We need a small mains grinder for sharpening saw chains, for people who cut their own firewood and are tired of filing. It bolts to the edge of a workbench with two M6 bolts. They hang the chain on it and grind every cutter to the same angle, length and depth. We plan 50,000 a year at about 50 euros in the shops, so parts and assembly have to stay under 18 euros.

It takes our standard spare wheel: 108 mm diameter, 23 mm bore, 3.2 mm thick, rated 40 m/s, usable down to 90 mm. The usual chain is 3/8 inch low profile with 1.3 mm drive links, from 40 links up, but 1.5 and 1.6 mm links must go in too. Cutters run from 10 mm long when new to 5 mm when worn. Left and right cutters need any angle up to 30 degrees, readable in steps of 5, and with the chain set square the wheel should meet it at 55 to 65 degrees. One swing of the hand should grip the chain. Grinding should take under 15 N of hand force, and the wheel must lift itself 25 mm clear when you let go. People will lean on it with 150 N and yank the chain with 100 N. A session lasts 15 minutes, in a dusty shed on 230 V, often from a socket with no earth. It has to pass EN 62841. Keep it under 2.2 kg with cord and chain, and make it fit a 300 x 270 x 210 mm carton ready built, not counting the chain and the cord.

We have moulding, presses, CNC turning and milling, welding, powder coating and an assembly line. Die casters, foundries, spring makers, heat treaters, platers, rubber moulders and electronics assemblers are all nearby.

The designer's answer:

**What the brief comes down to**

- The wheel may turn at 40 / (π × 0.108) × 60 = 7,070 rpm at most.
- Wear from 108 to 90 mm takes 9 mm off the radius, which the depth setting must make up.
- 150 N on the grip acts about 95 mm outside the bench edge. The bolts sit 66.5 mm behind it, so they share 150 × 95 / 66.5 = 214 N.
- A socket without earth means double insulation.

**Getting the wheel into the gullet**

1. *Overhang the bench.* A 40-link loop is 744 mm round and hangs about 200 mm below the bench top. A machine standing wholly on the bench would need its vise some 200 mm higher and would outgrow the carton. So the base has a nose beyond the bench edge, and the vise stands on it.

2. *Turn the chain, not the head.* The hinge lies 162 mm behind the swivel axis. Swinging it 30° each way sweeps 162 mm; with a 75 mm tower the base would be about 237 mm wide. With 250 mm of length and 235 mm of height, that doesn't fit the carton. A turntable carries the vise instead. The wheel reaches the cutter about 5 mm from its axis, so left and right cutters meet the wheel nearly alike.

3. *Lean hinge and spindle together.* Both lean 28°, so the wheel meets a square-set chain at 90 − 28 = 62°. A level hinge would be easier to bore, but a 6 mm stroke would then push the wheel 6 × sin 28° = 2.8 mm sideways into the cutter. With parallel axes the wheel moves in its own plane.

4. *Arm length.* Hinge to spindle is 167 mm and the machine is about 250 mm long. A 230 mm arm would make it about 313 mm, too long for the carton.

**Driving the wheel without bursting it**

5. *Direct drive by a permanent-magnet motor.* A two-pole induction motor stays below 3,000 rpm, or 17 m/s at the rim; a belt to speed it up costs parts and another guard. The chosen motor runs on rectified mains at 19 rpm per volt: 5,500 rpm idling, when it sees 290 V, or 31 m/s. Even the 358 V crest of 253 V mains gives only 6,800 rpm. That is 4% under the wheel's limit, so the motor's order must keep its speed constant within 4% above 19. It is rated 85 W for 20 minutes, with a thermal cut-out.

6. *Keep grit and mains apart.* The motor's fan draws air through a funnel in the motor cover and blows it out under the barrel. The guard's back is closed and the board is varnished. Housing and motor cover are V0 glass-filled nylon, because they enclose live parts.

7. *Run the wheel true.* Its aluminium flange has spigot, land and bore turned in one chucking. A hand-tightened cap clamps the wheel and tightens in running. The guard leaves about 3 mm round a new wheel.

**A head that rises by itself and stops at one depth**

8. *Torsion spring round the hinge pin.* Wire is 3 mm, mean coil 14 mm, about 8.8 turns with the legs' share: 206,000 × 3⁴ / (64 × 14 × 8.8) = 2,116 N mm/rad, or 37 N mm per degree. Wound 70° with the head down, it gives 2.0 N m raised and 2.8 N m at the lowest setting. I estimate the head's weight at 1.1 N m raised and 1.3 N m lowered, so the hand needs up to (2.8 − 1.3) / 0.167 = 9 N.

9. *Depth screw on a post.* An M8 screw in the arm lands on a post of the base, 80.5 mm from the hinge. The 150 N push puts 150 × cos 28° × 198 / 80.5 = 326 N on it. The screw leans 30°, so 326 × sin 30° = 163 N of it pushes the post sideways; a bridge ties the post to the tower. The screw's 8.75 mm of travel lowers the wheel about 17 mm; a new wheel uses 6, leaving 11 for wear.

10. *Little side play.* The 8 mm pin is pressed into a 7.9 mm bore in the tower and runs in 8.03 mm ears, 87.5 mm apart. That play moves the wheel 0.03 / 87.5 × 167 = 0.06 mm either way. A wave washer takes up the end play.

**Gripping a thin link in one swing**

11. *Bow two plates instead of sliding a jaw.* A jaw needs guides that fill with grit. Two identical 2 mm plates stand 1.75 mm apart on spacers, and a lever on an M6 thread bows them onto the link. For 1.3 mm links they close 0.45 mm, which is 162° of lever. Each bends 0.225 mm over 102 mm: 12 × 206,000 × 2 × 0.225 / 102² = 107 MPa. C45 yields at about 340 MPa, so away from the clamp bolt's square hole it springs back; the peak at the hole's corners is still to be worked out. The thread locks itself.

12. *Lever that can be reset.* Its twelve-point socket pulls off the core's hexagon and turns in 30° steps, so the tight lever can be set clear of turntable and shield.

**Bringing each cutter to the same place**

13. *Pawl on a swing arm.* The pawl drops behind a cutter, and the chain is drawn back against it. The arm rests on the tip of an M6 feed screw, held there by a tension spring. 7.5 mm of screw swings the arm about 17° and moves the pawl's pin some 9 mm along the chain.

**Making 50,000 a year for 18 euros**

- Base: moulded PP-GF30. Die-cast aluminium would weigh about 2.4 times as much at the same walls. It needs draft, ribs and an open underside; the leaning hinge bore is drilled and reamed in a jig.
- Housing, motor cover, wheel cover, turntable, swing arm, lever, cap, knobs: moulded glass-filled nylon, cored out, with slides for cross holes. The ears are reamed in line.
- Shield: moulded polycarbonate, one 1.8 mm wall.
- Small knobs and lock nuts: moulded round standard bolts and nuts, so no screw is specially made.
- Plates, spacers, pawl: stamped. One plate drawing serves both sides.
- Flange: die-cast, then turned.
- Hinge pin and lever core: turned from bar. Pawl pin: cold headed, with its grooves turned.
- Springs: coiled and bent from wire.
- Bought: motor, wheel, switch, corded plug, strain relief, screws, nuts, clips, washers, O-ring. The board is etched, assembled and varnished; its rectifier isn't in the model yet.

**Putting it together**

1. Fit switch, strain relief and board to the motor cover.
2. Stake the arm nut into the housing, screw in the motor, wire it and close the cover.
3. Add flange, wheel, cap, then the wheel cover with its staked shield. Run in the depth screw with its lock nut.
4. Build the vise on the turntable: centre bolt and nuts, swing arm, plates with spacers and clamp bolt, core and lever, feed screw, pawl, tension spring.
5. Set the vise on the base and run on the lower knob.
6. Lay the torsion spring in its cradle, hold the head down in a press and push in the pin. Add shims, wave washer and clips.
7. Test insulation, return and clamp, and run the wheel.

**Checked against the brief**

- Carton: met, about 275 × 240 × 202 mm with the head up, the vise turned about 22° and the feed screw in.
- Mass: met, 1.86 kg with chain and cord.
- Bench bolts: met, two 6.6 mm holes.
- Swivel: met, 35° each way, ticks every 5°.
- Wheel to chain: met, 62°.
- Wheel: met for size, and for speed with the motor's constant so limited; 11 mm of wear travel against 9 needed.
- 40-link chain: met; with the vise at 35° it still hangs about 9 mm clear of the bench.
- Links of 1.3 to 1.6 mm: met; 1.3 mm grips in 162°.
- Cutters of 10 to 5 mm: travel is enough; reach at every angle to be tested.
- Lift: met, about 37 mm above the cutters.
- Hand force and self-return: 9 N by estimate against the spring, which leaves 6 N for the grinding pressure; to be tested.
- 150 N lean and 100 N yank: to be tested.
- 15 minutes: the motor is rated for 20; its temperature in the housing is to be tested.
- EN 62841, with double insulation and dust: to be tested.
- 18 euros: not costed. Direct drive, the PP base, identical plates and standard screws serve it.

Two more points stay open. The shield's thin tail yields at an estimated 17 N pulled outward. The housing's own rim covers the wheel behind it, but the tail, 3 mm wide at its end, must be widened or hooked to that rim. With a worn wheel, left and right cutters want their own depth setting, which misses the brief's equal depth: the hinge's position must be reworked, or the buyer asked whether two settings will do.

Trade-offs I accept: one bench bolt goes in from below. Links of 2.0 mm go in only with the plate screws backed off.

design.py (build123d, millimetres) builds the pieces and their assembly, and ends with product, the parts list, where each made piece names the folder of its shop programs. Its other words: bodies: what moves as one, the first standing still; joins: how the copies of a body hold; joints: a tree, each at 0 in the pose drawn; flexible: thin and springy; stops: copies that meet at the end of a range; followers: pushed along until they touch; springs: their two ends; cables: drawn only; order: each copy with the way it comes from, and how far; show: about six seconds of the product at work; stands: false if it is held, hung or bolted down; mounted: what a wall, door or bench holds; set: formed after fitting; beside: lies by the product; prop: only held or worked on; in_place: wound, tied or threaded where it sits; limbs: a latch, tab or flap that bends as part of its piece; yearly: how many are made in a year; spec: the ratings, loads, sizes and flows of such a product; turn: leaves its place by turning. Part 1 of 2:

FILE: design.py
"""Bench saw-chain sharpener: a base with a swivelling chain vise, and a grinding head on a leaning hinge."""
from functools import cache
from math import asin, atan2, cos, degrees, hypot, radians, sin, tan

from build123d import *


VOLTS, WATTS = 230, 85
WALL = 3
UP = (Align.CENTER, Align.CENTER, Align.MIN)
DOWN = (Align.CENTER, Align.CENTER, Align.MAX)
HEX = {3: (5.5, 2.4, 2), 5: (8, 4.7, 3.5), 6: (10, 5.2, 4), 8: (13, 6.8, 5.3)}  # across flats, nut, bolt head
THIN_NUT = {6: 3, 8: 4}
NUT_PLAY = 0.1
STAKE_D, STAKE_H = 3, 0.7  # three studs are melted down over a captive nut
TAPPING, PILOT = 2.9, 2.4

# Base: z = 0 is the bench, the swivel axis is z, the tower stands at +x
DECK, NOSE_R, NOSE_UNDER, LIP = 24, 51, 0.5, 4.5
BENCH_EDGE = 58
BASE_SIDE = [(-31, 41.5, 7), (0, 46, 150), (70, 49, 250), (125, 60, 90), (183.5, 55, 7)]  # x, half width, radius
BENCH_HOLE_X, BENCH_HOLE_Y, BENCH_HOLE_D = 125, 37, 6.6  # for two M6 bolts
SCALE_R, SCALE_SLOPE, SWIVEL, TICK = 39.5, 30, 35, 5
REGISTER_R, STOP_R, STOP_ARC = 35.8, 27, 30  # centring ring, and the lug whose slot ends the swivel
POST_X, POST_END, POST_Y, BRIDGE_Z = 65, 88, (-19, 9), 56
FLARE_X, FLARE_W, FLARE_R = (143, 155), 26, 13  # the bridge widens into the tower
TOWER_X, TOWER_Y, TOWER_FOOT = (148, 175), (-36, 39), 7
SADDLE_Y, SADDLE_DEPTH, KNUCKLE_R = (-15, 19), 22, 10.5  # the notch for the spring, and the tower's top
CRADLE_Y, CRADLE_W, CRADLE_T, CRADLE_TOP, CRADLE_PLAY = (3, 11), 20, 2, -4, 0.5  # two ribs keep the spring in line for the pin
HEEL_X, HEEL_Y = (164, 181.5), (29, 48)  # the raised arm's tail lands on this

# Head: origin at the wheel's centre, x toward the hinge, z along the spindle toward the wheel cover
TILT, DROOP, LIFT = 28, 10, 15
HINGE_AT, PIN_D = (166.5, -12.5), 8
TOWER_BORE, EAR_BORE, EAR_CORE = 7.9, 8.03, 7.5  # reamed: the pin is pressed into the tower and runs in the ears
HEAD_ON_BASE = Pos(0, -33, 118) * Rot(90 + TILT, 0, 0) * Rot(0, 0, -DROOP)
HINGE = HEAD_ON_BASE * Pos(*HINGE_AT) * Rot(0, 0, DROOP)
WHEEL_D, WHEEL_BORE, WHEEL_T, WHEEL_M_S = 108, 23, 3.2, 40
RPM_PER_VOLT, IDLE_RPM = 19, 5500  # idling on the bridge the motor sees 290 V; the crest of 253 V mains would give 6800 rpm, and the wheel bears 7070
GUARD_R, GUARD_BACK, GUARD_SEAM, GUARD_CUT, GUARD_WALL = 59.5, -8, 5, -41, 2.5
BARREL_R, BARREL_SEAM, BARREL_END, BARREL_WALL, BARREL_DRAFT = 34, -81, -115, 2.3, 0.6
LOBE = ((-33.5, -1, 0), (0, 0, 0), (-14, 22, 0), (-29, 37, 5), (-38, 35, 6), (-43, 27, 6))
DUCT = ((0, -6, 0), (122, -6, 4), (115, 31, 4), (0, 33.5, 0))
DUCT_FACE, NECK_X = -45, 47
GRIP, GRIP_END = [(-35, 0, 0), (-22, 20, 0), (-36, 36, 10), (-42, 57.5, 4), (-54.5, 55.5, 5)], -61
GRIP_POCKET = [(-42, 27, 1.2), (-38.3, 35, 1.5), (-43.9, 54.7, 2), (-51.1, 53.5, 2.5)]
ARM_PLAN = [(44, -49, 0), (122, -49, 30), (142, -54, 30), (175, -54, 4), (175, 37, 4), (143, 37, 25), (44, -4.5, 0)]  # x, z, radius
ARM_TOP = [(30, 19), (143, 7.2), (180, 6)]
ARM_UNDER = [(30, -5), (44.2, -5), (45, -9.7), (143, -20.5), (HINGE_AT[0], -20.5)]
EAR_R, EAR_NEAR, EAR_FAR, EAR_BOSS, EAR_ENDS, EAR_PLAY = 11.5, 32, -50, 16, (-55, 38), 0.5
SHIM, WAVE, WAVE_H = (14, 8.06, 0.5), (14, 8.2, 0.15), 0.6  # a wave washer between shims holds the far ear against the tower with 25 N
HINGE_PACK = EAR_ENDS[0] - 2 * SHIM[2] - WAVE_H
TAIL_L, TAIL_UNDER = 27, 12.5  # on the far ear, from the hinge
PIN_L, PIN_END, PIN_LEAD, PIN_GROOVE = 103, 2.9, 1.2, (7, 0.95)  # grooves for DIN 6799 7
PIN_FROM = HINGE_PACK - PIN_END - PIN_GROOVE[1]
PIN_GROOVES = (PIN_END, PIN_L - PIN_END - PIN_GROOVE[1])
COVER_SCREWS = [(-53, 35), (62.5, 10.5)]
COVER_WALL, COVER_CROWN, COVER_SEAT = 2, 15, 7.5
WINDOW, WINDOW_LIP = [(-52, -56), (-52, -70), (52, -70), (52, -56), (23, -26.5, 3), (-23, -26.5, 3)], 1.5
BARREL_SCREWS, BARREL_WEBS = [(-27, 26), (0, -30), (105, 28), (107, -0.5)], (45, 270, 90, 270)  # and the way from each to its wall
TONGUE_X, TONGUE_T, TONGUE_H, TONGUE_PLAY = 36, 1.5, 4, 0.2  # the motor cover's flap enters the duct with this rim
MOTOR_D, MOTOR_L, MOTOR_FACE, MOTOR_BOSS, MOTOR_PCD, MOTOR_SEAT = 48, 64, -16, 16, 36, 49
MOTOR_BACK = MOTOR_FACE - MOTOR_L
MOTOR_TABS, MOTOR_ANGLES = [(15, 9), (18, 0)], (90, 210, 330)
SHAFT_SHOULDER, SHAFT_D, COLLAR_D, COLLAR_FLAT, SEAT_PLAY = -7.5, 8, 10, 4.2, 0.02
FLANGE_D, FLANGE_LAND, FLANGE_DISH, FLANGE_WEB, FLANGE_STOCK = 38, 4, 0.25, -4.8, 0.4
HUB_D, HUB_END, HUB_GROOVE, SPIGOT_D, SPIGOT_TOP = 15, -11, (10.6, 1.1), WHEEL_BORE - 0.05, 1.2
CAP_TOP = 10
CAP_NUT, CAP_FACE = CAP_TOP - HEX[6][1], Pos(0, 0, CAP_TOP)
# The motor's fan draws air through a funnel in the motor cover and blows it out under the barrel; the guard's back is closed to grit
VENT_W, VENT_PITCH = 2, 4.2
INLET_Y, INLET, INLET_SLOTS, INLET_L, FUNNEL_T = -16.5, (26, 13), 6, 11, 1.4
OUTLET_AT, OUTLET_SLOTS, OUTLET_L = (15, -30), 5, 20  # x, z
SWITCH_AT, SWITCH_TABS, CORD_AT, CORD_D = (-4, 13), (0, 7), (106, 13.5), 6.2
BOARD_AT, BOARD_SIZE, BOARD_T, BOARD_Z = (66, 13), (54, 28), 1.6, -73
BOARD_HOLES = [(-23, 0), (23, 0)]
BOARD_PADS = {"live": (23, 10.5), "neutral": (23, -10.5), "plus": (-23, 10.5), "minus": (-23, -10.5)}
SHIELD_AT, SHIELD_R, SHIELD_ARC, SHIELD_T, SHIELD_SEAT = (-13.5, -8.6), 44.3, (196, 250.5), 1.8, 7  # the band's centre, inner radius and ends
CHEEK = [(-31.5, -53.5), (-13, -30, 3), (-29, -16, 3), (-48, -29, 3), (-37, -42), (-45, -50)]
SHIELD_STUDS, STUD_D, STUD_HEAD = [(-29.5, -22.5), (-41, -30)], 2.5, (4.5, 0.8)
DEPTH_AT, DEPTH_SEAT, DEPTH_BOLT, DEPTH_NUT = (86, -2), 14, 70, 9  # x, z; then heights along y
DEPTH_SCREW = Pos(DEPTH_AT[0], DEPTH_SEAT, DEPTH_AT[1]) * Rot(-90, 0, 0)  # in the head: z up the screw, from the lock nut's seat
ARM_NUT = DEPTH_SCREW * Pos(0, 0, DEPTH_NUT - HEX[8][1] - DEPTH_SEAT) * Rot(0, 180, 0)  # its staked face
DEPTH_RANGE, DEPTH_NEW = 2520, 900  # degrees that the depth screw backs out: for a worn-out wheel, and for a new one
SPRING_WIRE, SPRING_R, SPRING_TURNS, SPRING_PITCH, SPRING_LEGS, SPRING_PRELOAD = 3, 7, 8, 3.2, (33, 29), 70

# Vise: x along the chain, y toward the rear, z as in the base
SET_ANGLE = 22.5
DISC_R, DISC_TOP, BOLT_SEAT = 39, 33, 27.5
PLATE_T, PLATE_HALF, PLATE_UNDER, PLATE_SHOULDER, PLATE_CORNER, PLATE_APEX, PLATE_CROWN = 2, 72, 33.5, 56, 17, 59, 1100
NOTCH_HALF, NOTCH_Z, DIMPLE_X, DIMPLE_Z, DIMPLE_D, DIMPLE_H = 38, 37, 46, 39, 3, 0.6
GAP, SPACER_D, SCREW_HOLE = 1.75, 10, 5.3  # the slot takes drive links up to 1.6, and 2.0 with its screws backed off half a turn in their lock nuts
PLATE_FACE = GAP / 2 + PLATE_T
PLATE_SIDE = [(NOTCH_HALF, NOTCH_Z, 3), (NOTCH_HALF + 3, PLATE_UNDER, 2), (PLATE_HALF, PLATE_UNDER, 2.5), (PLATE_HALF, PLATE_SHOULDER, PLATE_CORNER)]
PLATE_OUTLINE = [*PLATE_SIDE, (0, PLATE_APEX, PLATE_CROWN), *[(-x, z, r) for x, z, r in PLATE_SIDE[::-1]]]
SCREW_X, SCREW_Z, CLAMP_Z, SQUARE, SQUARE_R = 56, 45.5, 48, 6.5, 0.6
BEAM_X, BEAM_BACK, BEAM_UNDER, BEAM_TOP, BEAM_NUT = (-70, 63), 16, 34, 53, 6  # the upright behind the plates
FEED_Y, FEED_Z, FEED_BOSS, FEED_R, FEED_BOLT = 22, 60, (-77, -61), 7.5, 50
FEED_NUT = Pos(FEED_BOSS[1], FEED_Y, FEED_Z) * Rot(0, 90, 0)  # its staked face
FEED_RANGE, FEED_NEW = 2700, 2160  # degrees that the feed screw backs out from cutters worn to 4: for the longest, 11, and for this chain's 8
PIVOT, ARM_L, ARM_W, ARM_T, ARM_LEAN, ARM_EYE = (-37, 43), 35, 11, 11.7, 15, 2.6
ARM_BACK = BEAM_BACK + 0.15 + ARM_T
PIVOT_NUT, PIVOT_BORE, PIVOT_WASHER = BEAM_BACK - 4, 6.1, (10, 5.3, 1)  # the washer keeps the screw's shoulder out of the nylon
ANCHOR, ARM_ANCHOR, ANCHOR_OUT = (-71, 52.5), 11, 35  # the tension spring's two posts
PAWL_T, PAWL_W, PAWL_L, PAWL_PIN, PAWL_Y, PAWL_SHIFT, PAWL_CURL = 2, 9, 51, 5, 3.6, 8, 290
PAWL_TIP, PAWL_TAPER = 3.2, 8  # the narrow tip clears the wheel behind a worn cutter
PAWL_PLAY = 0.2  # on each side, and all round the pin
PAWL_EYE = PAWL_PIN / 2 + PAWL_PLAY
PAWL_PIN_L, PAWL_HEAD, PAWL_GROOVE = 34.5, (6.5, 1.2), (4, 0.75)  # grooves for DIN 6799 4
PAWL_GROOVES = (PAWL_W + 2 * PAWL_PLAY, ARM_BACK + PAWL_SHIFT - PAWL_Y + PAWL_PLAY)
RING_AT, RING_GROOVE, RING_CORD = 22.7, (3.5, 1.3), 1  # an O-ring drags in the arm and keeps the pawl's sideways setting
RING_LEAD = (5.9, 1.2)  # the bore's mouth, across and deep
ARM_BORES = [(0, PIVOT_BORE), (ARM_L, PAWL_PIN + 0.1)]
CORE_HEX, CORE_L, CORE_SEAT, CORE_STEM, CORE_M6, CORE_M3, LEVER_L = 15.5, 25.5, 9.6, 5.5, 12, 7, 33
CORE_SINK = 7  # the countersink clears the bolt's run-out
LEVER_TOP, LEVER_WEB, LEVER_HEX, LEVER_PULL = 26.5, 1.5, 4, 4.6
LEVER_STEP = 30  # a twelve-point socket, so that the tight lever can always be set between turntable and shield
LEVER_BACK = [(-12, 4), (9.2, 4), (15, 15), (LEVER_L + 2, 19.5)]  # the rim toward the plate
COIL_WIRE, TENSION_D, LEVER_SPRING_D = 0.6, 5, 7

# Knobs
KNOBS = {8: (24, 13.5, 16, 8.5), 6: (18.5, 13, 14, 6)}  # by thread: lobes, knob's neck, lock nut's neck and its length
LOBE_H, KNOB_NECK, KNOB_GAP, HEAD_SUNK = 7.5, 5.5, 0.4, 1.5
SWIVEL_KNOB_D, SWIVEL_KNOB_H, SWIVEL_KNOB_GRIP, SWIVEL_KNOB_NECK = 47, 28, 12.5, 32
SWIVEL_NUT = SWIVEL_KNOB_H - 3.5 - HEX[8][1]
KNOB_NUT = Pos(0, 0, SWIVEL_NUT) * Rot(180, 0, 0)  # its staked face

# Workpiece
LINKS, GAUGE, STRAP, DRIVE, RIVET_UP = 40, 1.3, 9.9, 8.7, 3.4
CHAIN_HANG, CHAIN_START = -201.5, 0.4


def polar(r, angle):
    return r * cos(radians(angle)), r * sin(radians(angle))


def outline(corners, inset=0):
    """A polygon from (x, y) or (x, y, radius), set in by inset."""
    with BuildSketch() as shape:
        Polygon(*[c[:2] for c in corners], align=None)
        for x, y, r in (c for c in corners if len(c) == 3 and c[2]):
            fillet(shape.vertices().sort_by_distance((x, y, 0))[0], r)
        if inset:
            offset(amount=-inset, kind=Kind.INTERSECTION)
    return shape.sketch


def prism(sketch, start, end, angle=0, plane=Plane.XY):
    """The sketch extruded from start to end along the plane's normal, narrowing by the draft angle."""
    with BuildPart() as body:
        with BuildSketch(plane.offset(start)):
            add(sketch)
        extrude(amount=end - start)
        if angle:
            draft([f for f in body.faces() if abs(f.normal_at().dot(plane.z_dir)) < 0.5], plane.offset(start), angle if end > start else -angle)
    return body.part


def along_y(sketch, start, end, angle=0):
    return prism(sketch, -start, -end, angle, Plane.XZ)


def oblong(x0, x1, y0, y1, r=0):
    return outline([(x0, y0, r), (x1, y0, r), (x1, y1, r), (x0, y1, r)])


def disc(d, at=(0, 0)):
    with BuildSketch() as shape:
        with Locations(at):
            Circle(d / 2)
    return shape.sketch


def hexagon(flats, at=(0, 0), turn=0):
    with BuildSketch() as shape:
        with Locations(at):
            RegularPolygon(flats / 2, 6, major_radius=False, rotation=turn)
    return shape.sketch


def turned(profile, start=0, arc=360):
    """The profile (r, z, radius) revolved about z."""
    with BuildPart() as body:
        with BuildSketch(Plane.XZ.rotated((0, 0, start))):
            add(outline(profile))
        revolve(axis=Axis.Z, revolution_arc=arc)
    return body.part


def rib(a, b, edge, root, plane=Plane.XY, thick=1.6):
    """A rib from a to b, thickening from its free edge to its root."""
    way = Vector(b) - Vector(a)
    side = Vector(-way.Y, way.X).normalized() * thick / 2
    return prism(outline([tuple(Vector(p) + side * k)[:2] for p, k in ((a, -1), (b, -1), (b, 1), (a, 1))]), edge, root, -0.6, plane)


def tube(outer, bore, length):
    with BuildPart() as part:
        Cylinder(outer / 2, length, align=UP)
        Hole(bore / 2)
    return part.part


def cut(*tools):
    add(list(tools), mode=Mode.SUBTRACT)


def soften(body, direction, radius):
    """The body with the edges rounded of the face that lies furthest in that direction."""
    return body.fillet(radius, body.faces().sort_by(Axis((0, 0, 0), direction))[-1].edges())


def stakes(m, d=STAKE_D, height=STAKE_H):
    """The heads over a nut whose face lies at z = 0."""
    return [prism(disc(d, polar(HEX[m][0] / 2 + STAKE_D / 4 + 0.1, angle)), 0, height) for angle in (90, 210, 330)]


def nut_pocket(m):
    """From the nut's face at z = 0 down to its seat."""
    return prism(hexagon(HEX[m][0] + NUT_PLAY), 0, -HEX[m][1])


# ---------------------------------------------------------------- base
def knob_seat(m):
    """From a lock nut's seat up to its knob's neck."""
    return KNOBS[m][3] + LOBE_H + KNOB_GAP


def screw_tip(m, length):
    return knob_seat(m) + KNOB_NECK + HEAD_SUNK - length


def base_under():
    """All that lies under the base: the nose overhangs, and a lip meets the bench's edge."""
    edge = [(-120, NOSE_UNDER), (32, NOSE_UNDER, 20), (50, -LIP), (BENCH_EDGE, -LIP), (BENCH_EDGE + 0.5, 0), (250, 0), (250, -60), (-120, -60)]
    return prism(outline(edge), -130, 130, plane=Plane.XZ)


@cache
def base_form(inset):
    """Slab, stop post, bridge, tower and heel, set in by inset."""
    with BuildSketch() as plan:
        with BuildLine():
            side = [c[:2] for c in BASE_SIDE]
            Polyline(*side, *[(x, -y) for x, y in side[::-1]])
            ThreePointArc((side[0][0], -side[0][1]), (-NOSE_R, 0), side[0])
        make_face()
        for x, y, r in BASE_SIDE:
            fillet([plan.vertices().sort_by_distance((x, k * y, 0))[0] for k in (1, -1)], r)
        if inset:
            offset(amount=-inset)
    with BuildPart() as post:
        add(prism(oblong(POST_X + inset, POST_END - inset, POST_Y[0] + inset, POST_Y[1] - inset, 7.5 - inset), DECK - 4, 90, 3))
        cut(HEAD_ON_BASE * DEPTH_SCREW * prism(oblong(-50, 50, -60, 60), screw_tip(8, DEPTH_BOLT) - inset, 60))
        if not inset:
            fillet(post.faces().filter_by(GeomType.PLANE).sort_by(Axis.Z)[-1].edges(), 2)
    with BuildPart() as bridge:
        sides = [[(POST_X + 8, y), (FLARE_X[0], y, FLARE_R), (FLARE_X[1], y + k * FLARE_W)] for y, k in zip(POST_Y, (-1, 1))]
        plan_of_bridge = outline([*sides[0], (190, sides[0][-1][1]), (190, sides[1][-1][1]), *sides[1][::-1]], inset)
        add(prism(plan_of_bridge, DECK - 4, 75, 3))
        cut(Pos(0, 0, BRIDGE_Z - inset) * Rot(20, 0, 0) * prism(oblong(0, 250, -80, 80), 0, 100))
        fillet([e for e in bridge.faces().sort_by(Axis.Z)[-1].edges() if POST_END < e.center().X < FLARE_X[1] + 4], 4.5 - inset)
        add(prism(oblong(POST_X + 11, TOWER_X[0] + 1.5 + inset, -60, 60), 0, 80), mode=Mode.INTERSECT)
    with BuildPart() as tower:
        near, far = TOWER_Y
        add(prism(outline([(near - TOWER_FOOT, DECK - 6), (far, DECK - 6), (far - 1.5, 125), (near + 1, 125), (near, 40, 45)], inset), 140, 180, plane=Plane.YZ))
        add(prism(oblong(TOWER_X[0] + inset, TOWER_X[1] - inset, -60, 60), DECK - 3, 120, 0.6), mode=Mode.INTERSECT)
        fillet([e for e in tower.edges() if abs(e.tangent_at(0.5).Z) > 0.5], 4 - inset)
        ledge = Rot(0, 0, -DROOP - LIFT) * outline([(-40, -150), (60, -150), (60, KNUCKLE_R), (-9, KNUCKLE_R, 10), (-40, -30)], inset)
        add(HINGE * prism(ledge, EAR_FAR + inset, 90), mode=Mode.INTERSECT)
        saddle = prism(oblong(120, 200, SADDLE_Y[0] - inset, SADDLE_Y[1] + inset), 30, 130, -1)
        cut(saddle & HINGE * prism(oblong(-50, 50, -SADDLE_DEPTH - inset, 60), -90, 90))
    with BuildPart() as heel:
        add(prism(oblong(HEEL_X[0] + inset, HEEL_X[1] - inset, HEEL_Y[0] + inset, HEEL_Y[1] - inset, 4 - inset), 1, 120, 0.6))
        cut(HINGE * Rot(0, 0, -DROOP - LIFT) * prism(oblong(-60, 60, -TAIL_UNDER - inset, 60), -120, 40))
    with BuildPart() as form:
        add(soften(prism(plan.sketch, -LIP, DECK - inset, 4), (0, 0, 1), 4 - inset))
        band = SWIVEL + 2 + 4 * inset
        r, slope = SCALE_R - 0.3 * inset, tan(radians(SCALE_SLOPE))
        cut(turned([(r - 2, DECK - inset + 2 * slope), (r + 20, DECK - inset - 20 * slope), (r + 20, DECK + 2)], 180 - band, 2 * band))
        add([post.part, bridge.part, tower.part])
        if not inset:
            fillet([e for e in form.edges().filter_by_position(Axis.Z, DECK - 0.01, DECK + 0.01) if POST_X - 1 < e.center().X < TOWER_X[1] + 1 and abs(e.center().Y) < 43], 3)
        add(heel.part)
    return form.part


def collar(grow=0):
    """Round the hinge pin on the tower's near side; the arm's ear runs against it."""
    end = (HINGE * Pos(0, 0, EAR_NEAR)).position
    return oblong(end.X - 7 - grow, end.X + 7 + grow, end.Z - 7 - grow, end.Z + 10.5 + grow, 6.9 + grow)

@cache
def base_moulding():
    with BuildPart() as ribs:
        for angle in range(60, 360, 60):
            add(rib(polar(5, angle), polar(62, angle), NOSE_UNDER, DECK))
        for x in (BENCH_EDGE - 1.5, 95, BENCH_HOLE_X):
            add(rib((x, -62), (x, 62), -LIP, 60))
        for k in (1, -1):
            add(rib((BENCH_EDGE - 1.5, k * 27), (BENCH_HOLE_X, k * 27), 0, DECK))
            add(prism(disc(12, (BENCH_HOLE_X, k * BENCH_HOLE_Y)), 0, DECK, -0.6))
        add(prism(disc(15), NOSE_UNDER, DECK, -0.6))
        add(base_form(WALL / 2), mode=Mode.INTERSECT)
    with BuildPart() as base:
        add(base_form(0))
        cut(base_form(WALL))
        add(ribs.part)
        cut(base_under())
        add(turned([(REGISTER_R - 2.4, DECK), (REGISTER_R, DECK), (REGISTER_R - 0.55, DECK + 2), (REGISTER_R - 2.2, DECK + 2)]))
        ring = along_y(collar(), TOWER_Y[0] + 1.5, -50, 0.6) - along_y(collar(-2.4), TOWER_Y[0] + 1.5, -50, -0.6)
        add(ring & HINGE * prism(disc(60), EAR_NEAR - EAR_PLAY, 0))
        seat = outline([(-20, -SADDLE_DEPTH - 1), (20, -SADDLE_DEPTH - 1), (20, CRADLE_TOP), (-20, CRADLE_TOP)]) - disc(2 * (SPRING_R + CRADLE_PLAY) + SPRING_WIRE)
        for y in CRADLE_Y:
            add(rib((HINGE.position.X - CRADLE_W / 2, y), (HINGE.position.X + CRADLE_W / 2, y), 90, 55, thick=CRADLE_T) & HINGE * prism(seat, -60, 30))
        cut(prism(disc(8.5), 0, DECK, -0.6))
        for k in (1, -1):
            cut(prism(disc(BENCH_HOLE_D, (BENCH_HOLE_X, k * BENCH_HOLE_Y)), 0, DECK, -0.6))
        end = SWIVEL + STOP_ARC / 2 + 0.1
        cut(turned([(STOP_R - 3, DECK - WALL), (STOP_R + 3, DECK - WALL), (STOP_R + 3, DECK), (STOP_R - 3, DECK)], -end, 2 * end))
        for angle in range(-SWIVEL, SWIVEL + 1, TICK):
            ends = (0.7, 5 if angle % 10 else 7.5)
            floor = [(SCALE_R + r, DECK - 0.7 - r * tan(radians(SCALE_SLOPE))) for r in ends]
            cut(turned([*floor, (floor[1][0], DECK), (floor[0][0], DECK)], 180 + angle - 0.65, 1.3))
    return base.part


def make_base():
    with BuildPart() as base:
        add(base_moulding())
        cut(HINGE * prism(disc(TOWER_BORE), EAR_FAR - 1, EAR_NEAR))
    return base.part


# ---------------------------------------------------------------- head
MOTOR_HOLES = [polar(MOTOR_PCD / 2, a) for a in MOTOR_ANGLES]


@cache
def barrel_profile(*shapes):
    with BuildSketch() as shape:
        Circle(BARREL_R)
        add([outline(corners) for corners in shapes])
    return shape.sketch


def inside(sketch, inset):
    with BuildSketch() as shape:
        add(sketch)
        offset(amount=-inset)
    return shape.sketch


@cache
def arm_form(inset):
    with BuildPart() as arm:
        add(prism(outline(ARM_PLAN, inset), 26, -22, 1.5, Plane.XZ))
        add(prism(outline([(30, -30), (180, -30), *[(x, y - inset, r) for (x, y), r in zip(ARM_TOP[::-1], (0, 80, 0))]]), -70, 50), mode=Mode.INTERSECT)
        if inset < 1:
            top = [f for f in arm.faces() if f.normal_at().Y > 0.9]
            fillet([e for e in arm.edges() if sum(e in f.edges() for f in top) == 1 and e.center().X > 45], 3.5)
    return arm.part


def arm_under():
    """All that lies under the arm's rim."""
    return outline([(30, -40), (200, -40), (200, HINGE_AT[1]), (HINGE_AT[0], HINGE_AT[1]), *ARM_UNDER[::-1]]) - disc(2 * EAR_R, HINGE_AT)


def guard_form(inset):
    r = GUARD_R - inset
    return turned([(0, GUARD_BACK + inset), (r - 0.3, GUARD_BACK + inset, max(2 - inset, 0.8)), (r, GUARD_SEAM), (0, GUARD_SEAM)])


def lug(at):
    """Round a screw of the wheel cover, flaring into the rim."""
    tip = hypot(*at) + 5
    return Rot(0, 0, degrees(atan2(at[1], at[0]))) * outline([(GUARD_R - 5, -7.5), (tip, -3.5, 4), (tip, 3.5, 4), (GUARD_R - 5, 7.5)])


@cache
def motor_room():  # for motor and board
    with BuildPart() as room:
        add(prism(inside(barrel_profile(LOBE, DUCT), BARREL_WALL), BARREL_SEAM, GUARD_BACK, BARREL_DRAFT))
        cut(along_y(outline([(NECK_X - 3, DUCT_FACE - 3.5, 9), (140, DUCT_FACE - 3.5), (140, 20), (NECK_X - 4.2, 20)]), -30, 45))
        cut(prism(disc(MOTOR_SEAT + 6), GUARD_BACK, MOTOR_FACE, 5))
        for at, angle in zip(BARREL_SCREWS, BARREL_WEBS):
            cut(Pos(at) * Rot(0, 0, angle) * prism(oblong(-2.9, 12, -2.9, 2.9, 2.8), BARREL_SEAM, GUARD_BACK, -0.5))
    return room.part


@cache
def guard_pockets():  # they hollow the grip and two long screw bosses
    return [prism(outline(GRIP_POCKET), GUARD_SEAM, GRIP_END + 2.5, 1), *[prism(disc(4, at), GUARD_BACK + GUARD_WALL, -30, 0.6) for at in BARREL_SCREWS[:2]]]


@cache
def arm_hollow():
    with BuildPart() as hollow:
        add(arm_form(WALL))
        cut(along_y(oblong(0, NECK_X + 1, -70, 20), 20, -30, 1), along_y(oblong(0, GUARD_R + 1, GUARD_BACK - 1, 20), 20, -30, 1))
        cut(rib((140, -60), (140, 40), -HINGE_AT[1] - SPRING_R - SPRING_WIRE / 2, -22, Plane.XZ, 2.4))  # bears on the spring's leg
        for a, b in (((70, -48), (140, 33)), (DEPTH_AT, (130, -50))):
            cut(rib(a, b, 6, -22, Plane.XZ))
        mouth = DEPTH_NUT - HEX[8][1]
        cut(along_y(disc(19, DEPTH_AT), mouth, 22, -1), rib(DEPTH_AT, (80, 12), -mouth, -22, Plane.XZ, 6))
        for z0, z1 in ((EAR_NEAR, 45), (-60, EAR_FAR)):
            cut(along_y(oblong(HINGE_AT[0] - 9, 180, z0, z1), -30, 22))
    return hollow.part


def slots(count, length, at):
    with BuildSketch() as shape:
        with Locations(at), GridLocations(VENT_PITCH, 0, count, 1):
            SlotOverall(length, VENT_W, rotation=90)
    return shape.sketch


@cache
def housing_moulding():
    with BuildPart() as barrel:
        add(prism(barrel_profile(LOBE, DUCT), BARREL_SEAM, GUARD_BACK, -BARREL_DRAFT))
        cut(along_y(oblong(NECK_X, 140, DUCT_FACE, 20, 6), -30, 45, -1))
        fillet([e for e in barrel.edges() if e.center().Y > 5 and e.center().X > NECK_X - 3 and DUCT_FACE - 2 < min(v.Z for v in e.vertices()) < GUARD_BACK - 1], 2.5)
    with BuildPart() as housing:
        add(barrel.part)
        add(soften(prism(outline(GRIP), GUARD_SEAM, GRIP_END, 1.2), (0, 0, -1), 2))
        add(arm_form(0) - prism(arm_under(), -70, 50))
        add(guard_form(0))
        for at in COVER_SCREWS:
            add(soften(prism(lug(at), GUARD_SEAM, GUARD_BACK + 1, 2), (0, 0, -1), 2))
        add(prism(disc(EAR_BOSS, HINGE_AT), EAR_NEAR + 2, EAR_ENDS[1], 3))
        add(prism(disc(EAR_BOSS, HINGE_AT), EAR_FAR - 2, EAR_ENDS[0], 3))
        add(DEPTH_SCREW * prism(disc(17), -3, 0))
        tail = [(0, 1 - EAR_R), (TAIL_L / 2, -TAIL_UNDER), (TAIL_L, -TAIL_UNDER), (TAIL_L, 0), (8, 14), (0, 14)]
        add(Pos(*HINGE_AT) * prism(outline(tail), EAR_FAR, -60) & prism(oblong(150, 210, ARM_PLAN[3][1], 0), 26, -22, 1.5, Plane.XZ))
        cut(prism(oblong(HINGE_AT[0], 190, -40, HINGE_AT[1] + KNUCKLE_R + 1), EAR_FAR, EAR_NEAR))  # the rear wall clears the tower
        cut(motor_room(), *guard_pockets(), arm_hollow(), guard_form(GUARD_WALL), prism(disc(MOTOR_SEAT), GUARD_BACK + GUARD_WALL, MOTOR_FACE + WALL, 5))
        cut(prism(oblong(-70, 70, -70, GUARD_CUT), GUARD_BACK - 1, GUARD_SEAM + 1, 1))
        cut(prism(disc(MOTOR_BOSS + 0.2), MOTOR_FACE, 0))  # for the motor's spigot; its bearings are its own
        cut(prism(disc(EAR_CORE, HINGE_AT), -60, 45))
        cut(*[prism(disc(4.5, at), MOTOR_FACE, 0) for at in MOTOR_HOLES])
        cut(*[along_y(slot, -MOTOR_D / 3, -BARREL_R - 2, -0.6) for slot in slots(OUTLET_SLOTS, OUTLET_L, OUTLET_AT).faces()])
        cut(*[prism(disc(PILOT, at), GUARD_SEAM, -3.5, 0.55) for at in COVER_SCREWS])
        cut(*[prism(disc(PILOT, at), BARREL_SEAM, BARREL_SEAM + 9, 0.55) for at in BARREL_SCREWS])
        cut(DEPTH_SCREW * prism(disc(8.4), -20, 1), ARM_NUT * nut_pocket(8), ARM_NUT * prism(hexagon(HEX[8][0] + 1), 0, 12))
        add([ARM_NUT * head for head in stakes(8)])
    return housing.part


def make_housing():
    with BuildPart() as housing:
        add(housing_moulding())
        cut(prism(disc(EAR_BORE, HINGE_AT), *EAR_ENDS))
    return housing.part


@cache
def make_motor_cover():
    """A cup over the motor's end, with a flap that closes the duct, carries the board and holds the cord between two screws."""
    flap = BARREL_SEAM - BARREL_WALL
    with BuildPart() as room:
        add(prism(inside(barrel_profile(LOBE), BARREL_WALL), BARREL_SEAM, BARREL_END + BARREL_WALL, 1))
        for at, angle in zip(BARREL_SCREWS[:2], BARREL_WEBS):
            cut(Pos(at) * Rot(0, 0, angle) * prism(oblong(-5.8, 20, -5.8, 5.8, 5.7), BARREL_SEAM, BARREL_END, -0.6))
        mouth = Pos(0, INLET_Y) * oblong(-INLET[0] / 2, INLET[0] / 2, -INLET[1] / 2, INLET[1] / 2, 4)
        cut(prism(inside(mouth, -FUNNEL_T), BARREL_SEAM, BARREL_END, -0.55) - prism(mouth, BARREL_SEAM, BARREL_END, 0.55))
    with BuildPart() as cover:
        add(soften(prism(barrel_profile(LOBE), BARREL_SEAM, BARREL_END, 1), (0, 0, -1), 3))
        add(prism(barrel_profile(LOBE, DUCT), BARREL_SEAM, flap, 1))
        cut(room.part)
        rim = inside(outline(DUCT), BARREL_WALL + TONGUE_PLAY)
        tongue = prism(rim, BARREL_SEAM, BARREL_SEAM + TONGUE_H, 2) - prism(inside(rim, TONGUE_T), BARREL_SEAM, BARREL_SEAM + TONGUE_H, -1)
        add(tongue - [prism(gap, BARREL_SEAM, BARREL_SEAM + TONGUE_H, -1) for gap in (oblong(-9, TONGUE_X, -20, 50), *[oblong(x - 3.3, x + 3.3, y - 6, y + 6) for x, y in BARREL_SCREWS[2:]])])
        for x, y in BOARD_HOLES:
            at = (BOARD_AT[0] + x, BOARD_AT[1] + y)
            add(prism(disc(6, at), BARREL_SEAM, BOARD_Z, 1))
            cut(prism(disc(PILOT, at), BOARD_Z, flap + 1.7))
        for at in BARREL_SCREWS:
            cut(prism(disc(3.2, at), BARREL_SEAM, flap))
        cut(prism(disc(7, BARREL_SCREWS[0]), flap, BARREL_END, -0.6))
        x, y = BARREL_SCREWS[1]
        cut(prism(oblong(x - 3.5, x + 3.5, y - 12, y + 3.5, 3.4), flap, BARREL_END, -0.6))
        with BuildSketch(Plane.XY.offset(BARREL_END)):
            with Locations(SWITCH_AT):
                Rectangle(19.4, 13)  # rocker switch, cut-out 19.2 x 13 in a thick panel
            add(slots(INLET_SLOTS, INLET_L, (0, INLET_Y)))
        extrude(amount=BARREL_WALL, mode=Mode.SUBTRACT)
        with BuildSketch(Plane.XY.offset(flap)):
            with Locations(CORD_AT):
                Circle(11.1 / 2)  # strain relief bushing, hole 11.1 x 10
                Rectangle(12, 10, mode=Mode.INTERSECT)
        extrude(amount=BARREL_WALL, mode=Mode.SUBTRACT)
    return cover.part


def cover_form(inset):
    with BuildPart() as form:
        with BuildSketch(Plane.XZ):
            with BuildLine():
                r, crown = GUARD_R - inset, COVER_CROWN - inset
                TangentArc((0, crown), (r - 0.3, crown - 4.5), tangent=(1, 0))
                Polyline((r - 0.3, crown - 4.5), (r, GUARD_SEAM), (0, GUARD_SEAM), (0, crown))
            make_face()
            fillet(vertices().sort_by_distance((r, crown - 4.5, 0))[0], 4 - inset)
        revolve(axis=Axis.Z)
    return form.part


def stud_heads(d=STUD_HEAD[0], height=STUD_HEAD[1]):
    """They are melted down behind the shield's cheek."""
    return [prism(disc(d, at), SHIELD_SEAT - SHIELD_T, SHIELD_SEAT - SHIELD_T - height) for at in SHIELD_STUDS]


@cache
def make_wheel_cover():
    with BuildPart() as cover:
        add(cover_form(0))
        add(soften(prism(outline(GRIP) & oblong(-70, 0, 30, 70), GUARD_SEAM, GUARD_SEAM + 4, 2), (0, 0, 1), 1.5))  # lid of the grip
        for at in COVER_SCREWS:
            add(soften(prism(lug(at), GUARD_SEAM, GUARD_SEAM + 4.5, 2), (0, 0, 1), 1))
        cut(cover_form(COVER_WALL))
        add(prism(inside(outline(WINDOW), -WINDOW_LIP), SHIELD_SEAT, COVER_CROWN, -1) & cover_form(COVER_WALL / 2))
        cut(prism(outline(WINDOW), GUARD_SEAM, COVER_CROWN + 1, -1))
        for at in SHIELD_STUDS:
            add(prism(disc(STUD_D + 1.5, at), SHIELD_SEAT, COVER_CROWN, -1) & cover_form(COVER_WALL / 2))
            add(prism(disc(STUD_D, at), SHIELD_SEAT, SHIELD_SEAT - SHIELD_T))
        add(stud_heads())
        for at in COVER_SCREWS:
            cut(prism(disc(3.2, at), GUARD_SEAM, COVER_SEAT), prism(disc(6.2, at), COVER_SEAT, COVER_CROWN, -1))
    return cover.part


def shield_gusset():
    """What is cut away where the band tapers to its tail."""
    return prism(outline([(0, GUARD_BACK + 3), (-21, GUARD_BACK + 3), (-39, GUARD_BACK + 10, 10), (-45, SHIELD_SEAT + 1), (0, SHIELD_SEAT + 1)]), -70, 0, plane=Plane.YZ)


@cache
def make_shield():
    """A cheek before the wheel, and a band that carries the guard's rim on. It comes off with the wheel cover."""
    under, lean = SHIELD_SEAT - SHIELD_T, (SHIELD_SEAT - GUARD_BACK) * tan(radians(1))
    with BuildPart() as shield:
        add(Pos(SHIELD_AT) * turned([(SHIELD_R + lean, GUARD_BACK), (SHIELD_R + lean + SHIELD_T, GUARD_BACK), (SHIELD_R + SHIELD_T, SHIELD_SEAT, 1.5), (SHIELD_R, SHIELD_SEAT)],
                                    SHIELD_ARC[0], SHIELD_ARC[1] - SHIELD_ARC[0]))
        cut(shield_gusset())
        add(prism(outline(CHEEK) & disc(2 * SHIELD_R + 0.4, SHIELD_AT), under, SHIELD_SEAT))
        cut(*[prism(disc(STUD_D + 0.15, at), under, SHIELD_SEAT) for at in SHIELD_STUDS])
    return shield.part


def collar_section(play):
    return disc(COLLAR_D + 2 * play) & oblong(-9, COLLAR_FLAT + play, -9, 9)


@cache
def flange_casting():
    face, r, hub, spigot = FLANGE_STOCK - WHEEL_T / 2, FLANGE_D / 2, HUB_D / 2, SPIGOT_D / 2 + FLANGE_STOCK
    with BuildPart() as flange:
        add(turned([(0, HUB_END), (hub - 0.25, HUB_END), (hub, FLANGE_WEB, 1), (r - 0.2, FLANGE_WEB), (r, face), (spigot, face, 0.8), (spigot - 0.2, SPIGOT_TOP),
                    (9.6, SPIGOT_TOP), (9.3, face - 0.8, 0.8), (6.6, face - 0.8, 0.8), (6.3, SPIGOT_TOP), (0, SPIGOT_TOP)]))
        cut(prism(disc(SHAFT_D - 2 * FLANGE_STOCK - 0.6), SHAFT_SHOULDER - 1, SPIGOT_TOP, -2))
        cut(prism(collar_section(0.1), SHAFT_SHOULDER - FLANGE_STOCK, HUB_END, -2))  # the collar's flat drives it
    return flange.part


SPIGOT = [(SPIGOT_D / 2 - 0.4, SPIGOT_TOP), (SPIGOT_D / 2, SPIGOT_TOP - 0.4), (SPIGOT_D / 2, -WHEEL_T / 2 - FLANGE_DISH),
          (FLANGE_D / 2 - FLANGE_LAND, -WHEEL_T / 2), (FLANGE_D / 2 + 1, -WHEEL_T / 2)]


def make_flange():
    """Spigot and land for the wheel, bore and shoulder for the shaft are turned in one chucking."""
    with BuildPart() as flange:
        add(flange_casting())
        cut(turned([*SPIGOT, (SPIGOT[-1][0], SPIGOT_TOP)]), prism(disc(SHAFT_D), HUB_END, SPIGOT_TOP))
        cut(prism(disc(HUB_GROOVE[0]), SHAFT_SHOULDER, SHAFT_SHOULDER - HUB_GROOVE[1]))
    return flange.part


@cache
def make_lock_cap():
    face, r = WHEEL_T / 2, FLANGE_D / 2
    with BuildPart() as cap:
        add(turned([(0, face + 0.5), (r - FLANGE_LAND - 0.5, face + 0.5), (r - FLANGE_LAND, face), (r, face), (r - 0.2, CAP_TOP), (r - 3, CAP_TOP), (r - 3.2, CAP_NUT, 1), (8.2, CAP_NUT, 1), (8, CAP_TOP), (0, CAP_TOP)]))
        cut(*[prism(disc(4, polar(r + 1.2, a)), face, CAP_TOP, -1) for a in range(15, 360, 30)])
        cut(prism(disc(6.4), face, CAP_NUT), CAP_FACE * nut_pocket(6))
        add([CAP_FACE * head for head in stakes(6)])
    return cap.part


def grooved_pin(d, length, grooves, groove_d, groove_w, lead=0.5):
    with BuildPart() as pin:
        add(turned([(0, 0), (d / 2 - 0.5, 0), (d / 2, lead), (d / 2, length - lead), (d / 2 - 0.5, length), (0, length)]))
        for z in grooves:
            cut(prism(disc(d + 1) - disc(groove_d), z, z + groove_w))
    return pin.part


def make_hinge_pin():
    return grooved_pin(PIN_D, PIN_L, PIN_GROOVES, *PIN_GROOVE, PIN_LEAD)


# The spring's lower leg lies on the saddle's front edge, its upper leg under the arm's cross rib
SADDLE_EDGE = (TOWER_X[0] + 0.4 - HINGE.position.X, -SADDLE_DEPTH)
SPRING_WRAP = 360 * SPRING_TURNS + 180 - DROOP - degrees(atan2(-SADDLE_EDGE[1], -SADDLE_EDGE[0])) + degrees(asin((SPRING_R + SPRING_WIRE / 2) / hypot(*SADDLE_EDGE)))
SPRING_LENGTH = SPRING_WRAP / 360 * SPRING_PITCH


def make_torsion_spring():
    """Wound clockwise from the arm's leg; lowering the head winds it tighter."""
    with BuildPart() as spring:
        with BuildLine() as path:
            coil = Helix(SPRING_PITCH, SPRING_LENGTH, SPRING_R, lefthand=True)
            for end, lead, length in ((coil @ 0, -(coil % 0), SPRING_LEGS[0]), (coil @ 1, coil % 1, SPRING_LEGS[1])):
                flat = Vector(lead.X, lead.Y).normalized()
                blend = TangentArc(end, end + (lead + flat) / 2, tangent=lead)
                Line(blend @ 1, blend @ 1 + flat * (length - 1))
        for edge in path.edges():
            with BuildSketch(Plane(edge @ 0, z_dir=edge % 0)):
                Circle(SPRING_WIRE / 2)
            sweep(path=edge, is_frenet=edge.geom_type == GeomType.BSPLINE)
    return spring.part


def make_board():
    with BuildPart() as board:
        Box(*BOARD_SIZE, BOARD_T, align=UP)
        cut(*[prism(disc(3.2, at), 0, BOARD_T) for at in BOARD_HOLES], *[prism(disc(1.45, at), 0, BOARD_T) for at in BOARD_PADS.values()])
    return board.part

# ---------------------------------------------------------------- vise
def beam_plan(inset):
    return oblong(BEAM_X[0] + inset, BEAM_X[1] - inset, PLATE_FACE + 0.7 + inset, BEAM_BACK - 0.3 - inset, 0 if inset else 1.5)


def disc_form(inset):
    return turned([(0, DECK), (DISC_R - inset, DECK), (DISC_R - 2.5 - inset * 0.7, DISC_TOP - inset, 3.5 - inset), (0, DISC_TOP - inset)])


@cache
def make_turntable():
    slot = HEX[5][0] / 2 + 0.3  # the plate nuts slide up between two ribs
    pockets = [(BEAM_X[0] + 2.5, -SCREW_X - slot - 2), (-SCREW_X - slot, -SCREW_X + slot), (-SCREW_X + slot + 2, -43), (-31, -11), (11, 31), (43, SCREW_X - slot - 2), (SCREW_X - slot, SCREW_X + slot)]
    with BuildPart() as room:
        add(disc_form(WALL))
        for angle in (-10, 50, 130, 190, 245, 295):
            cut(rib(polar(8, angle), polar(DISC_R, angle), DECK + 2.5, DISC_TOP))
        cut(prism(disc(20), DECK + 0.5, DISC_TOP, -1))
        for x0, x1 in pockets:
            add(prism(oblong(x0, x1, BEAM_NUT - 0.2, BEAM_BACK - 2.8), DECK + 2, BEAM_TOP - 2.3, 0.55))
        add(prism(oblong(FEED_BOSS[0] + 3, FEED_BOSS[1] - 3, FEED_Y - FEED_R + 2.7, FEED_Y + 2), BEAM_UNDER, FEED_Z - FEED_R - 0.3, 1))
    with BuildPart() as table:
        add(disc_form(0))
        add(soften(prism(beam_plan(0), BEAM_UNDER, BEAM_TOP, 0.6), (0, 0, 1), 1))
        add(prism(beam_plan(0), BEAM_UNDER, DECK, -0.6) & prism(disc(2 * DISC_R), DECK, BEAM_UNDER, -1))
        add(prism(oblong(FEED_BOSS[0] + 0.5, FEED_BOSS[1], FEED_Y - FEED_R, FEED_Y + FEED_R), FEED_Z, BEAM_UNDER, -0.6))
        add(prism(disc(2 * FEED_R, (FEED_Y, FEED_Z)), *FEED_BOSS, plane=Plane.YZ))
        for k in (1, -1):
            add(along_y(oblong(k * SCREW_X - 6, k * SCREW_X + 6, BEAM_UNDER, SCREW_Z + 6), PLATE_FACE, PLATE_FACE + 2))
        add(prism(outline([(-5, -DISC_R + 5), (0, -DISC_R - 0.5), (5, -DISC_R + 5)]), DECK, DISC_TOP - 1, 2) - disc_form(WALL / 2))  # pointer
        cut(room.part)
        stop = (disc(2 * STOP_R + 3.5) - disc(2 * STOP_R - 3.5)) & outline([(0, 0), polar(DISC_R, 90 - STOP_ARC / 2), polar(DISC_R, 90 + STOP_ARC / 2)])
        add(prism(stop, DECK - WALL, DISC_TOP - 1, -0.55))
        cut(prism(oblong(-8.3, 8.3, 0, PLATE_FACE + 4), DISC_TOP, BEAM_TOP, -0.6))  # shuts in the clamp bolt's head
        cut(prism(oblong(-9, 9, 9.4, BEAM_BACK - 2.6), BEAM_TOP, DISC_TOP, 0.6))
        cut(prism(disc(8.4), DECK, BOLT_SEAT), prism(hexagon(HEX[8][0] + 0.2), BOLT_SEAT, DISC_TOP, -0.5))
        for k in (1, -1):
            cut(along_y(disc(SCREW_HOLE, (k * SCREW_X, SCREW_Z)), 0, BEAM_BACK))
            cut(along_y(oblong(k * PIVOT[0] - 4.1, k * PIVOT[0] + 4.1, BEAM_UNDER + 1.5, BEAM_TOP - 2.5, 1), PIVOT_NUT, 0, -0.6))
        add(along_y(hexagon(HEX[5][0] + 2.6, PIVOT, 30), PIVOT_NUT, PIVOT_NUT - HEX[5][1], 0.6))
        cut(along_y(hexagon(HEX[5][0] + 0.2, PIVOT, 30), PIVOT_NUT, PIVOT_NUT - HEX[5][1], -0.6))  # keeps the pivot's nut on its axis
        cut(along_y(disc(SCREW_HOLE, PIVOT), 0, BEAM_BACK), along_y(disc(PIVOT_WASHER[0] + 0.4, PIVOT), BEAM_BACK - PIVOT_WASHER[2], BEAM_BACK))
        cut(prism(disc(6.4, (FEED_Y, FEED_Z)), FEED_BOSS[1] - HEX[6][1], FEED_BOSS[0], -0.55, Plane.YZ), FEED_NUT * nut_pocket(6), FEED_NUT * prism(disc(2 * FEED_R + 1), 0, 1))
        add([FEED_NUT * head for head in stakes(6)])
        cut(along_y(disc(PILOT, ANCHOR), FEED_Y - 1, FEED_Y + FEED_R + 1))
    return table.part


@cache
def make_guide_plate():
    with BuildPart() as plate:
        with BuildSketch():
            add(outline(PLATE_OUTLINE))
            with Locations((-SCREW_X, SCREW_Z), (SCREW_X, SCREW_Z)):
                Circle(SCREW_HOLE / 2, mode=Mode.SUBTRACT)
            with Locations((0, CLAMP_Z)):
                RectangleRounded(SQUARE, SQUARE, SQUARE_R, mode=Mode.SUBTRACT)  # for the neck of a DIN 603 M6 bolt
        extrude(amount=PLATE_T)
        right, left = disc(DIMPLE_D, (DIMPLE_X, DIMPLE_Z)), disc(DIMPLE_D, (-DIMPLE_X, DIMPLE_Z))
        add([prism(right, PLATE_T, PLATE_T + DIMPLE_H), prism(left, 0, -DIMPLE_H)])
        cut(prism(right, 0, DIMPLE_H), prism(left, PLATE_T, PLATE_T - DIMPLE_H))
    return plate.part


def make_spacer():
    return tube(SPACER_D, SCREW_HOLE, GAP)


@cache
def swing_arm_moulding():
    """The pivot is at the origin, the pawl's eye above it, the front face at z = ARM_T."""
    with BuildPart() as arm:
        with BuildSketch() as plan:
            SlotCenterPoint((0, ARM_L / 2), (0, ARM_L), ARM_W)
        add(prism(plan.sketch, 0, ARM_T, 0.6))
        add(prism(disc(ARM_W - 1.5, (0, ARM_L)), ARM_T, ARM_T + ARM_EYE))
        for y0, y1 in ((5, ARM_ANCHOR - 3), (ARM_ANCHOR + 3, ARM_L - 5)):
            cut(prism(oblong(-3, 3, y0, y1, 1), 0, ARM_T - 2.5, 1))
        cut(prism(disc(PILOT, (0, ARM_ANCHOR)), 0, ARM_T - 2.5, 0.55))
        cut(*[prism(disc(d - 0.5, (0, y)), 0, ARM_T + ARM_EYE, 0.6) for y, d in ARM_BORES])
        with Locations((0, ARM_L, ARM_T + ARM_EYE)):
            Cone(RING_LEAD[0] / 2 - 0.8, RING_LEAD[0] / 2, 2 * RING_LEAD[1], align=DOWN, mode=Mode.SUBTRACT)
    return arm.part


def make_swing_arm():
    with BuildPart() as arm:
        add(swing_arm_moulding())
        for y, d in ARM_BORES:
            with Locations((0, y)):
                Hole(d / 2)
    return arm.part


def make_pawl():
    """The eye is at the origin, the tongue runs from its top toward +x."""
    with BuildPart() as pawl:
        add(turned([(PAWL_EYE, 0), (PAWL_EYE + PAWL_T, 0), (PAWL_EYE + PAWL_T, PAWL_W), (PAWL_EYE, PAWL_W)], 90, PAWL_CURL))
        side = (PAWL_W - PAWL_TIP) / 2
        tongue = [(0, 0), (PAWL_L - PAWL_TAPER, 0), (PAWL_L, side), (PAWL_L, PAWL_W - side), (PAWL_L - PAWL_TAPER, PAWL_W), (0, PAWL_W)]
        add(along_y(outline(tongue), PAWL_EYE, PAWL_EYE + PAWL_T))
    return pawl.part


def make_pawl_pin():
    with BuildPart() as pin:
        add(grooved_pin(PAWL_PIN, PAWL_PIN_L, PAWL_GROOVES, *PAWL_GROOVE))
        add(prism(disc(PAWL_PIN), 0, 1))
        add(prism(disc(PAWL_HEAD[0]), 0, -PAWL_HEAD[1]))
        cut(prism(disc(PAWL_PIN + 1) - disc(RING_GROOVE[0]), RING_AT - RING_GROOVE[1] / 2, RING_AT + RING_GROOVE[1] / 2))
    return pin.part


def make_lever_core():
    with BuildPart() as core:
        add(prism(hexagon(HEX[6][0]), 0, CORE_HEX))
        add(turned([(0, 0), (CORE_SEAT / 2, 0), (6, 6 - CORE_SEAT / 2), (6, CORE_HEX), (0, CORE_HEX)]), mode=Mode.INTERSECT)
        add(prism(disc(CORE_STEM), CORE_HEX, CORE_L))
        cut(turned([(0, 0), (CORE_SINK / 2, 0), (3, CORE_SINK / 2 - 3), (3, CORE_M6), (2.5, CORE_M6), (2.5, CORE_M6 + 2), (1.25, CORE_M6 + 2.75), (1.25, CORE_L - CORE_M3), (1.5, CORE_L - CORE_M3), (1.5, CORE_L), (0, CORE_L)]))
    return core.part


@cache
def make_lever():
    with BuildPart() as lever:
        add(turned([(0, 4), (9.2, 4), (8.8, 15), (7, LEVER_TOP, 1.5), (0, LEVER_TOP)]))
        add(soften(prism(outline([(0, -5.6), (LEVER_L, -4.6, 2), (LEVER_L, 4.6, 2), (0, 5.6)]), 4, LEVER_TOP - 1, 1), (0, 0, 1), 1.2))
        fillet([e for e in lever.edges() if 2 < e.center().X < 9 and e.bounding_box().size.Z > 5 and abs(e.center().Y) > 3], 3)
        cut(prism(outline([(7.8, -3.2), (LEVER_L - 2.2, -2.5), (LEVER_L - 2.2, 2.5), (7.8, 3.2)]), 4, LEVER_TOP - 3, 1))
        cut(prism(outline([*LEVER_BACK, (LEVER_L + 2, 0), (-12, 0)]), -12, 12, plane=Plane.XZ))
        cut(prism(disc(12.8), 4, CORE_HEX - LEVER_HEX, 1))
        cut(*[prism(hexagon(HEX[6][0] + 0.15, turn=turn), CORE_HEX - LEVER_HEX, CORE_HEX) for turn in range(0, 60, LEVER_STEP)])
        for d, floor in ((CORE_STEM + 0.3, CORE_HEX), (LEVER_SPRING_D + 0.2, CORE_HEX + LEVER_WEB), (8.4, CORE_L - LEVER_PULL)):
            cut(prism(disc(d), floor, LEVER_TOP, -0.6))
    return lever.part


# ---------------------------------------------------------------- knobs
def lobes(d):
    """A round grip with three scallops."""
    with BuildSketch() as shape:
        Circle(d / 2)
        with PolarLocations(0.91 * d, 3):
            Circle(d / 2, mode=Mode.SUBTRACT)
        fillet(shape.vertices().filter_by(lambda v: abs(hypot(v.X, v.Y) - d / 2) < 0.01), d / 8)
    return shape.sketch


@cache
def make_knob(m):
    """Moulded over the head of an M8 or M6 bolt; z = 0 is the end of its neck."""
    d, neck = KNOBS[m][:2]
    top = KNOB_NECK + LOBE_H
    with BuildPart() as knob:
        add(prism(lobes(d), KNOB_NECK, top + 3, 1.5))
        with Locations((0, 0, top + 1.5 - 2 * d)):
            Sphere(2 * d, rotation=(0, 90, 0), mode=Mode.INTERSECT)
        fillet(knob.faces().filter_by(GeomType.SPHERE).edges(), 1.2)
        add(prism(disc(neck), KNOB_NECK, 0, 1.5))
        fillet(knob.faces().filter_by(GeomType.CONE).sort_by(Axis.Z)[0].edges().sort_by(Axis.Z)[-1], 0.8)
        add(Pos(0, 0, KNOB_NECK + HEAD_SUNK) * make_bolt(m, 20), mode=Mode.SUBTRACT)
    return knob.part


def make_depth_knob():
    return make_knob(8)


def make_feed_knob():
    return make_knob(6)


def nut_seat(m):
    return KNOBS[m][3] + 1.5


@cache
def make_lock_nut(m):
    """Moulded round a thin nut; z = 0 is the face that jams."""
    d, _, neck, length = KNOBS[m]
    with BuildPart() as nut:
        add(soften(prism(lobes(d), length, length + LOBE_H, 1.5), (0, 0, 1), 1.2))
        add(soften(prism(disc(neck), length, 0, 1.5), (0, 0, -1), 0.8))
        cut(*[prism(disc(m + 0.4), nut_seat(m) + 1, end, -0.6) for end in (0, length + LOBE_H)], Pos(0, 0, nut_seat(m)) * make_nut(m, THIN_NUT[m]))
    return nut.part


def make_depth_lock():
    return make_lock_nut(8)


def make_feed_lock():
    return make_lock_nut(6)


def swivel_knob_form(inset):
    with BuildPart() as form:
        add(soften(prism(inside(lobes(SWIVEL_KNOB_D), inset) if inset else lobes(SWIVEL_KNOB_D), 0, SWIVEL_KNOB_GRIP - inset, 1.5), (0, 0, 1), 3.5 - inset))
        add(prism(disc(SWIVEL_KNOB_NECK - 2 * inset), 0, SWIVEL_KNOB_H - inset, 1.5))
    return form.part
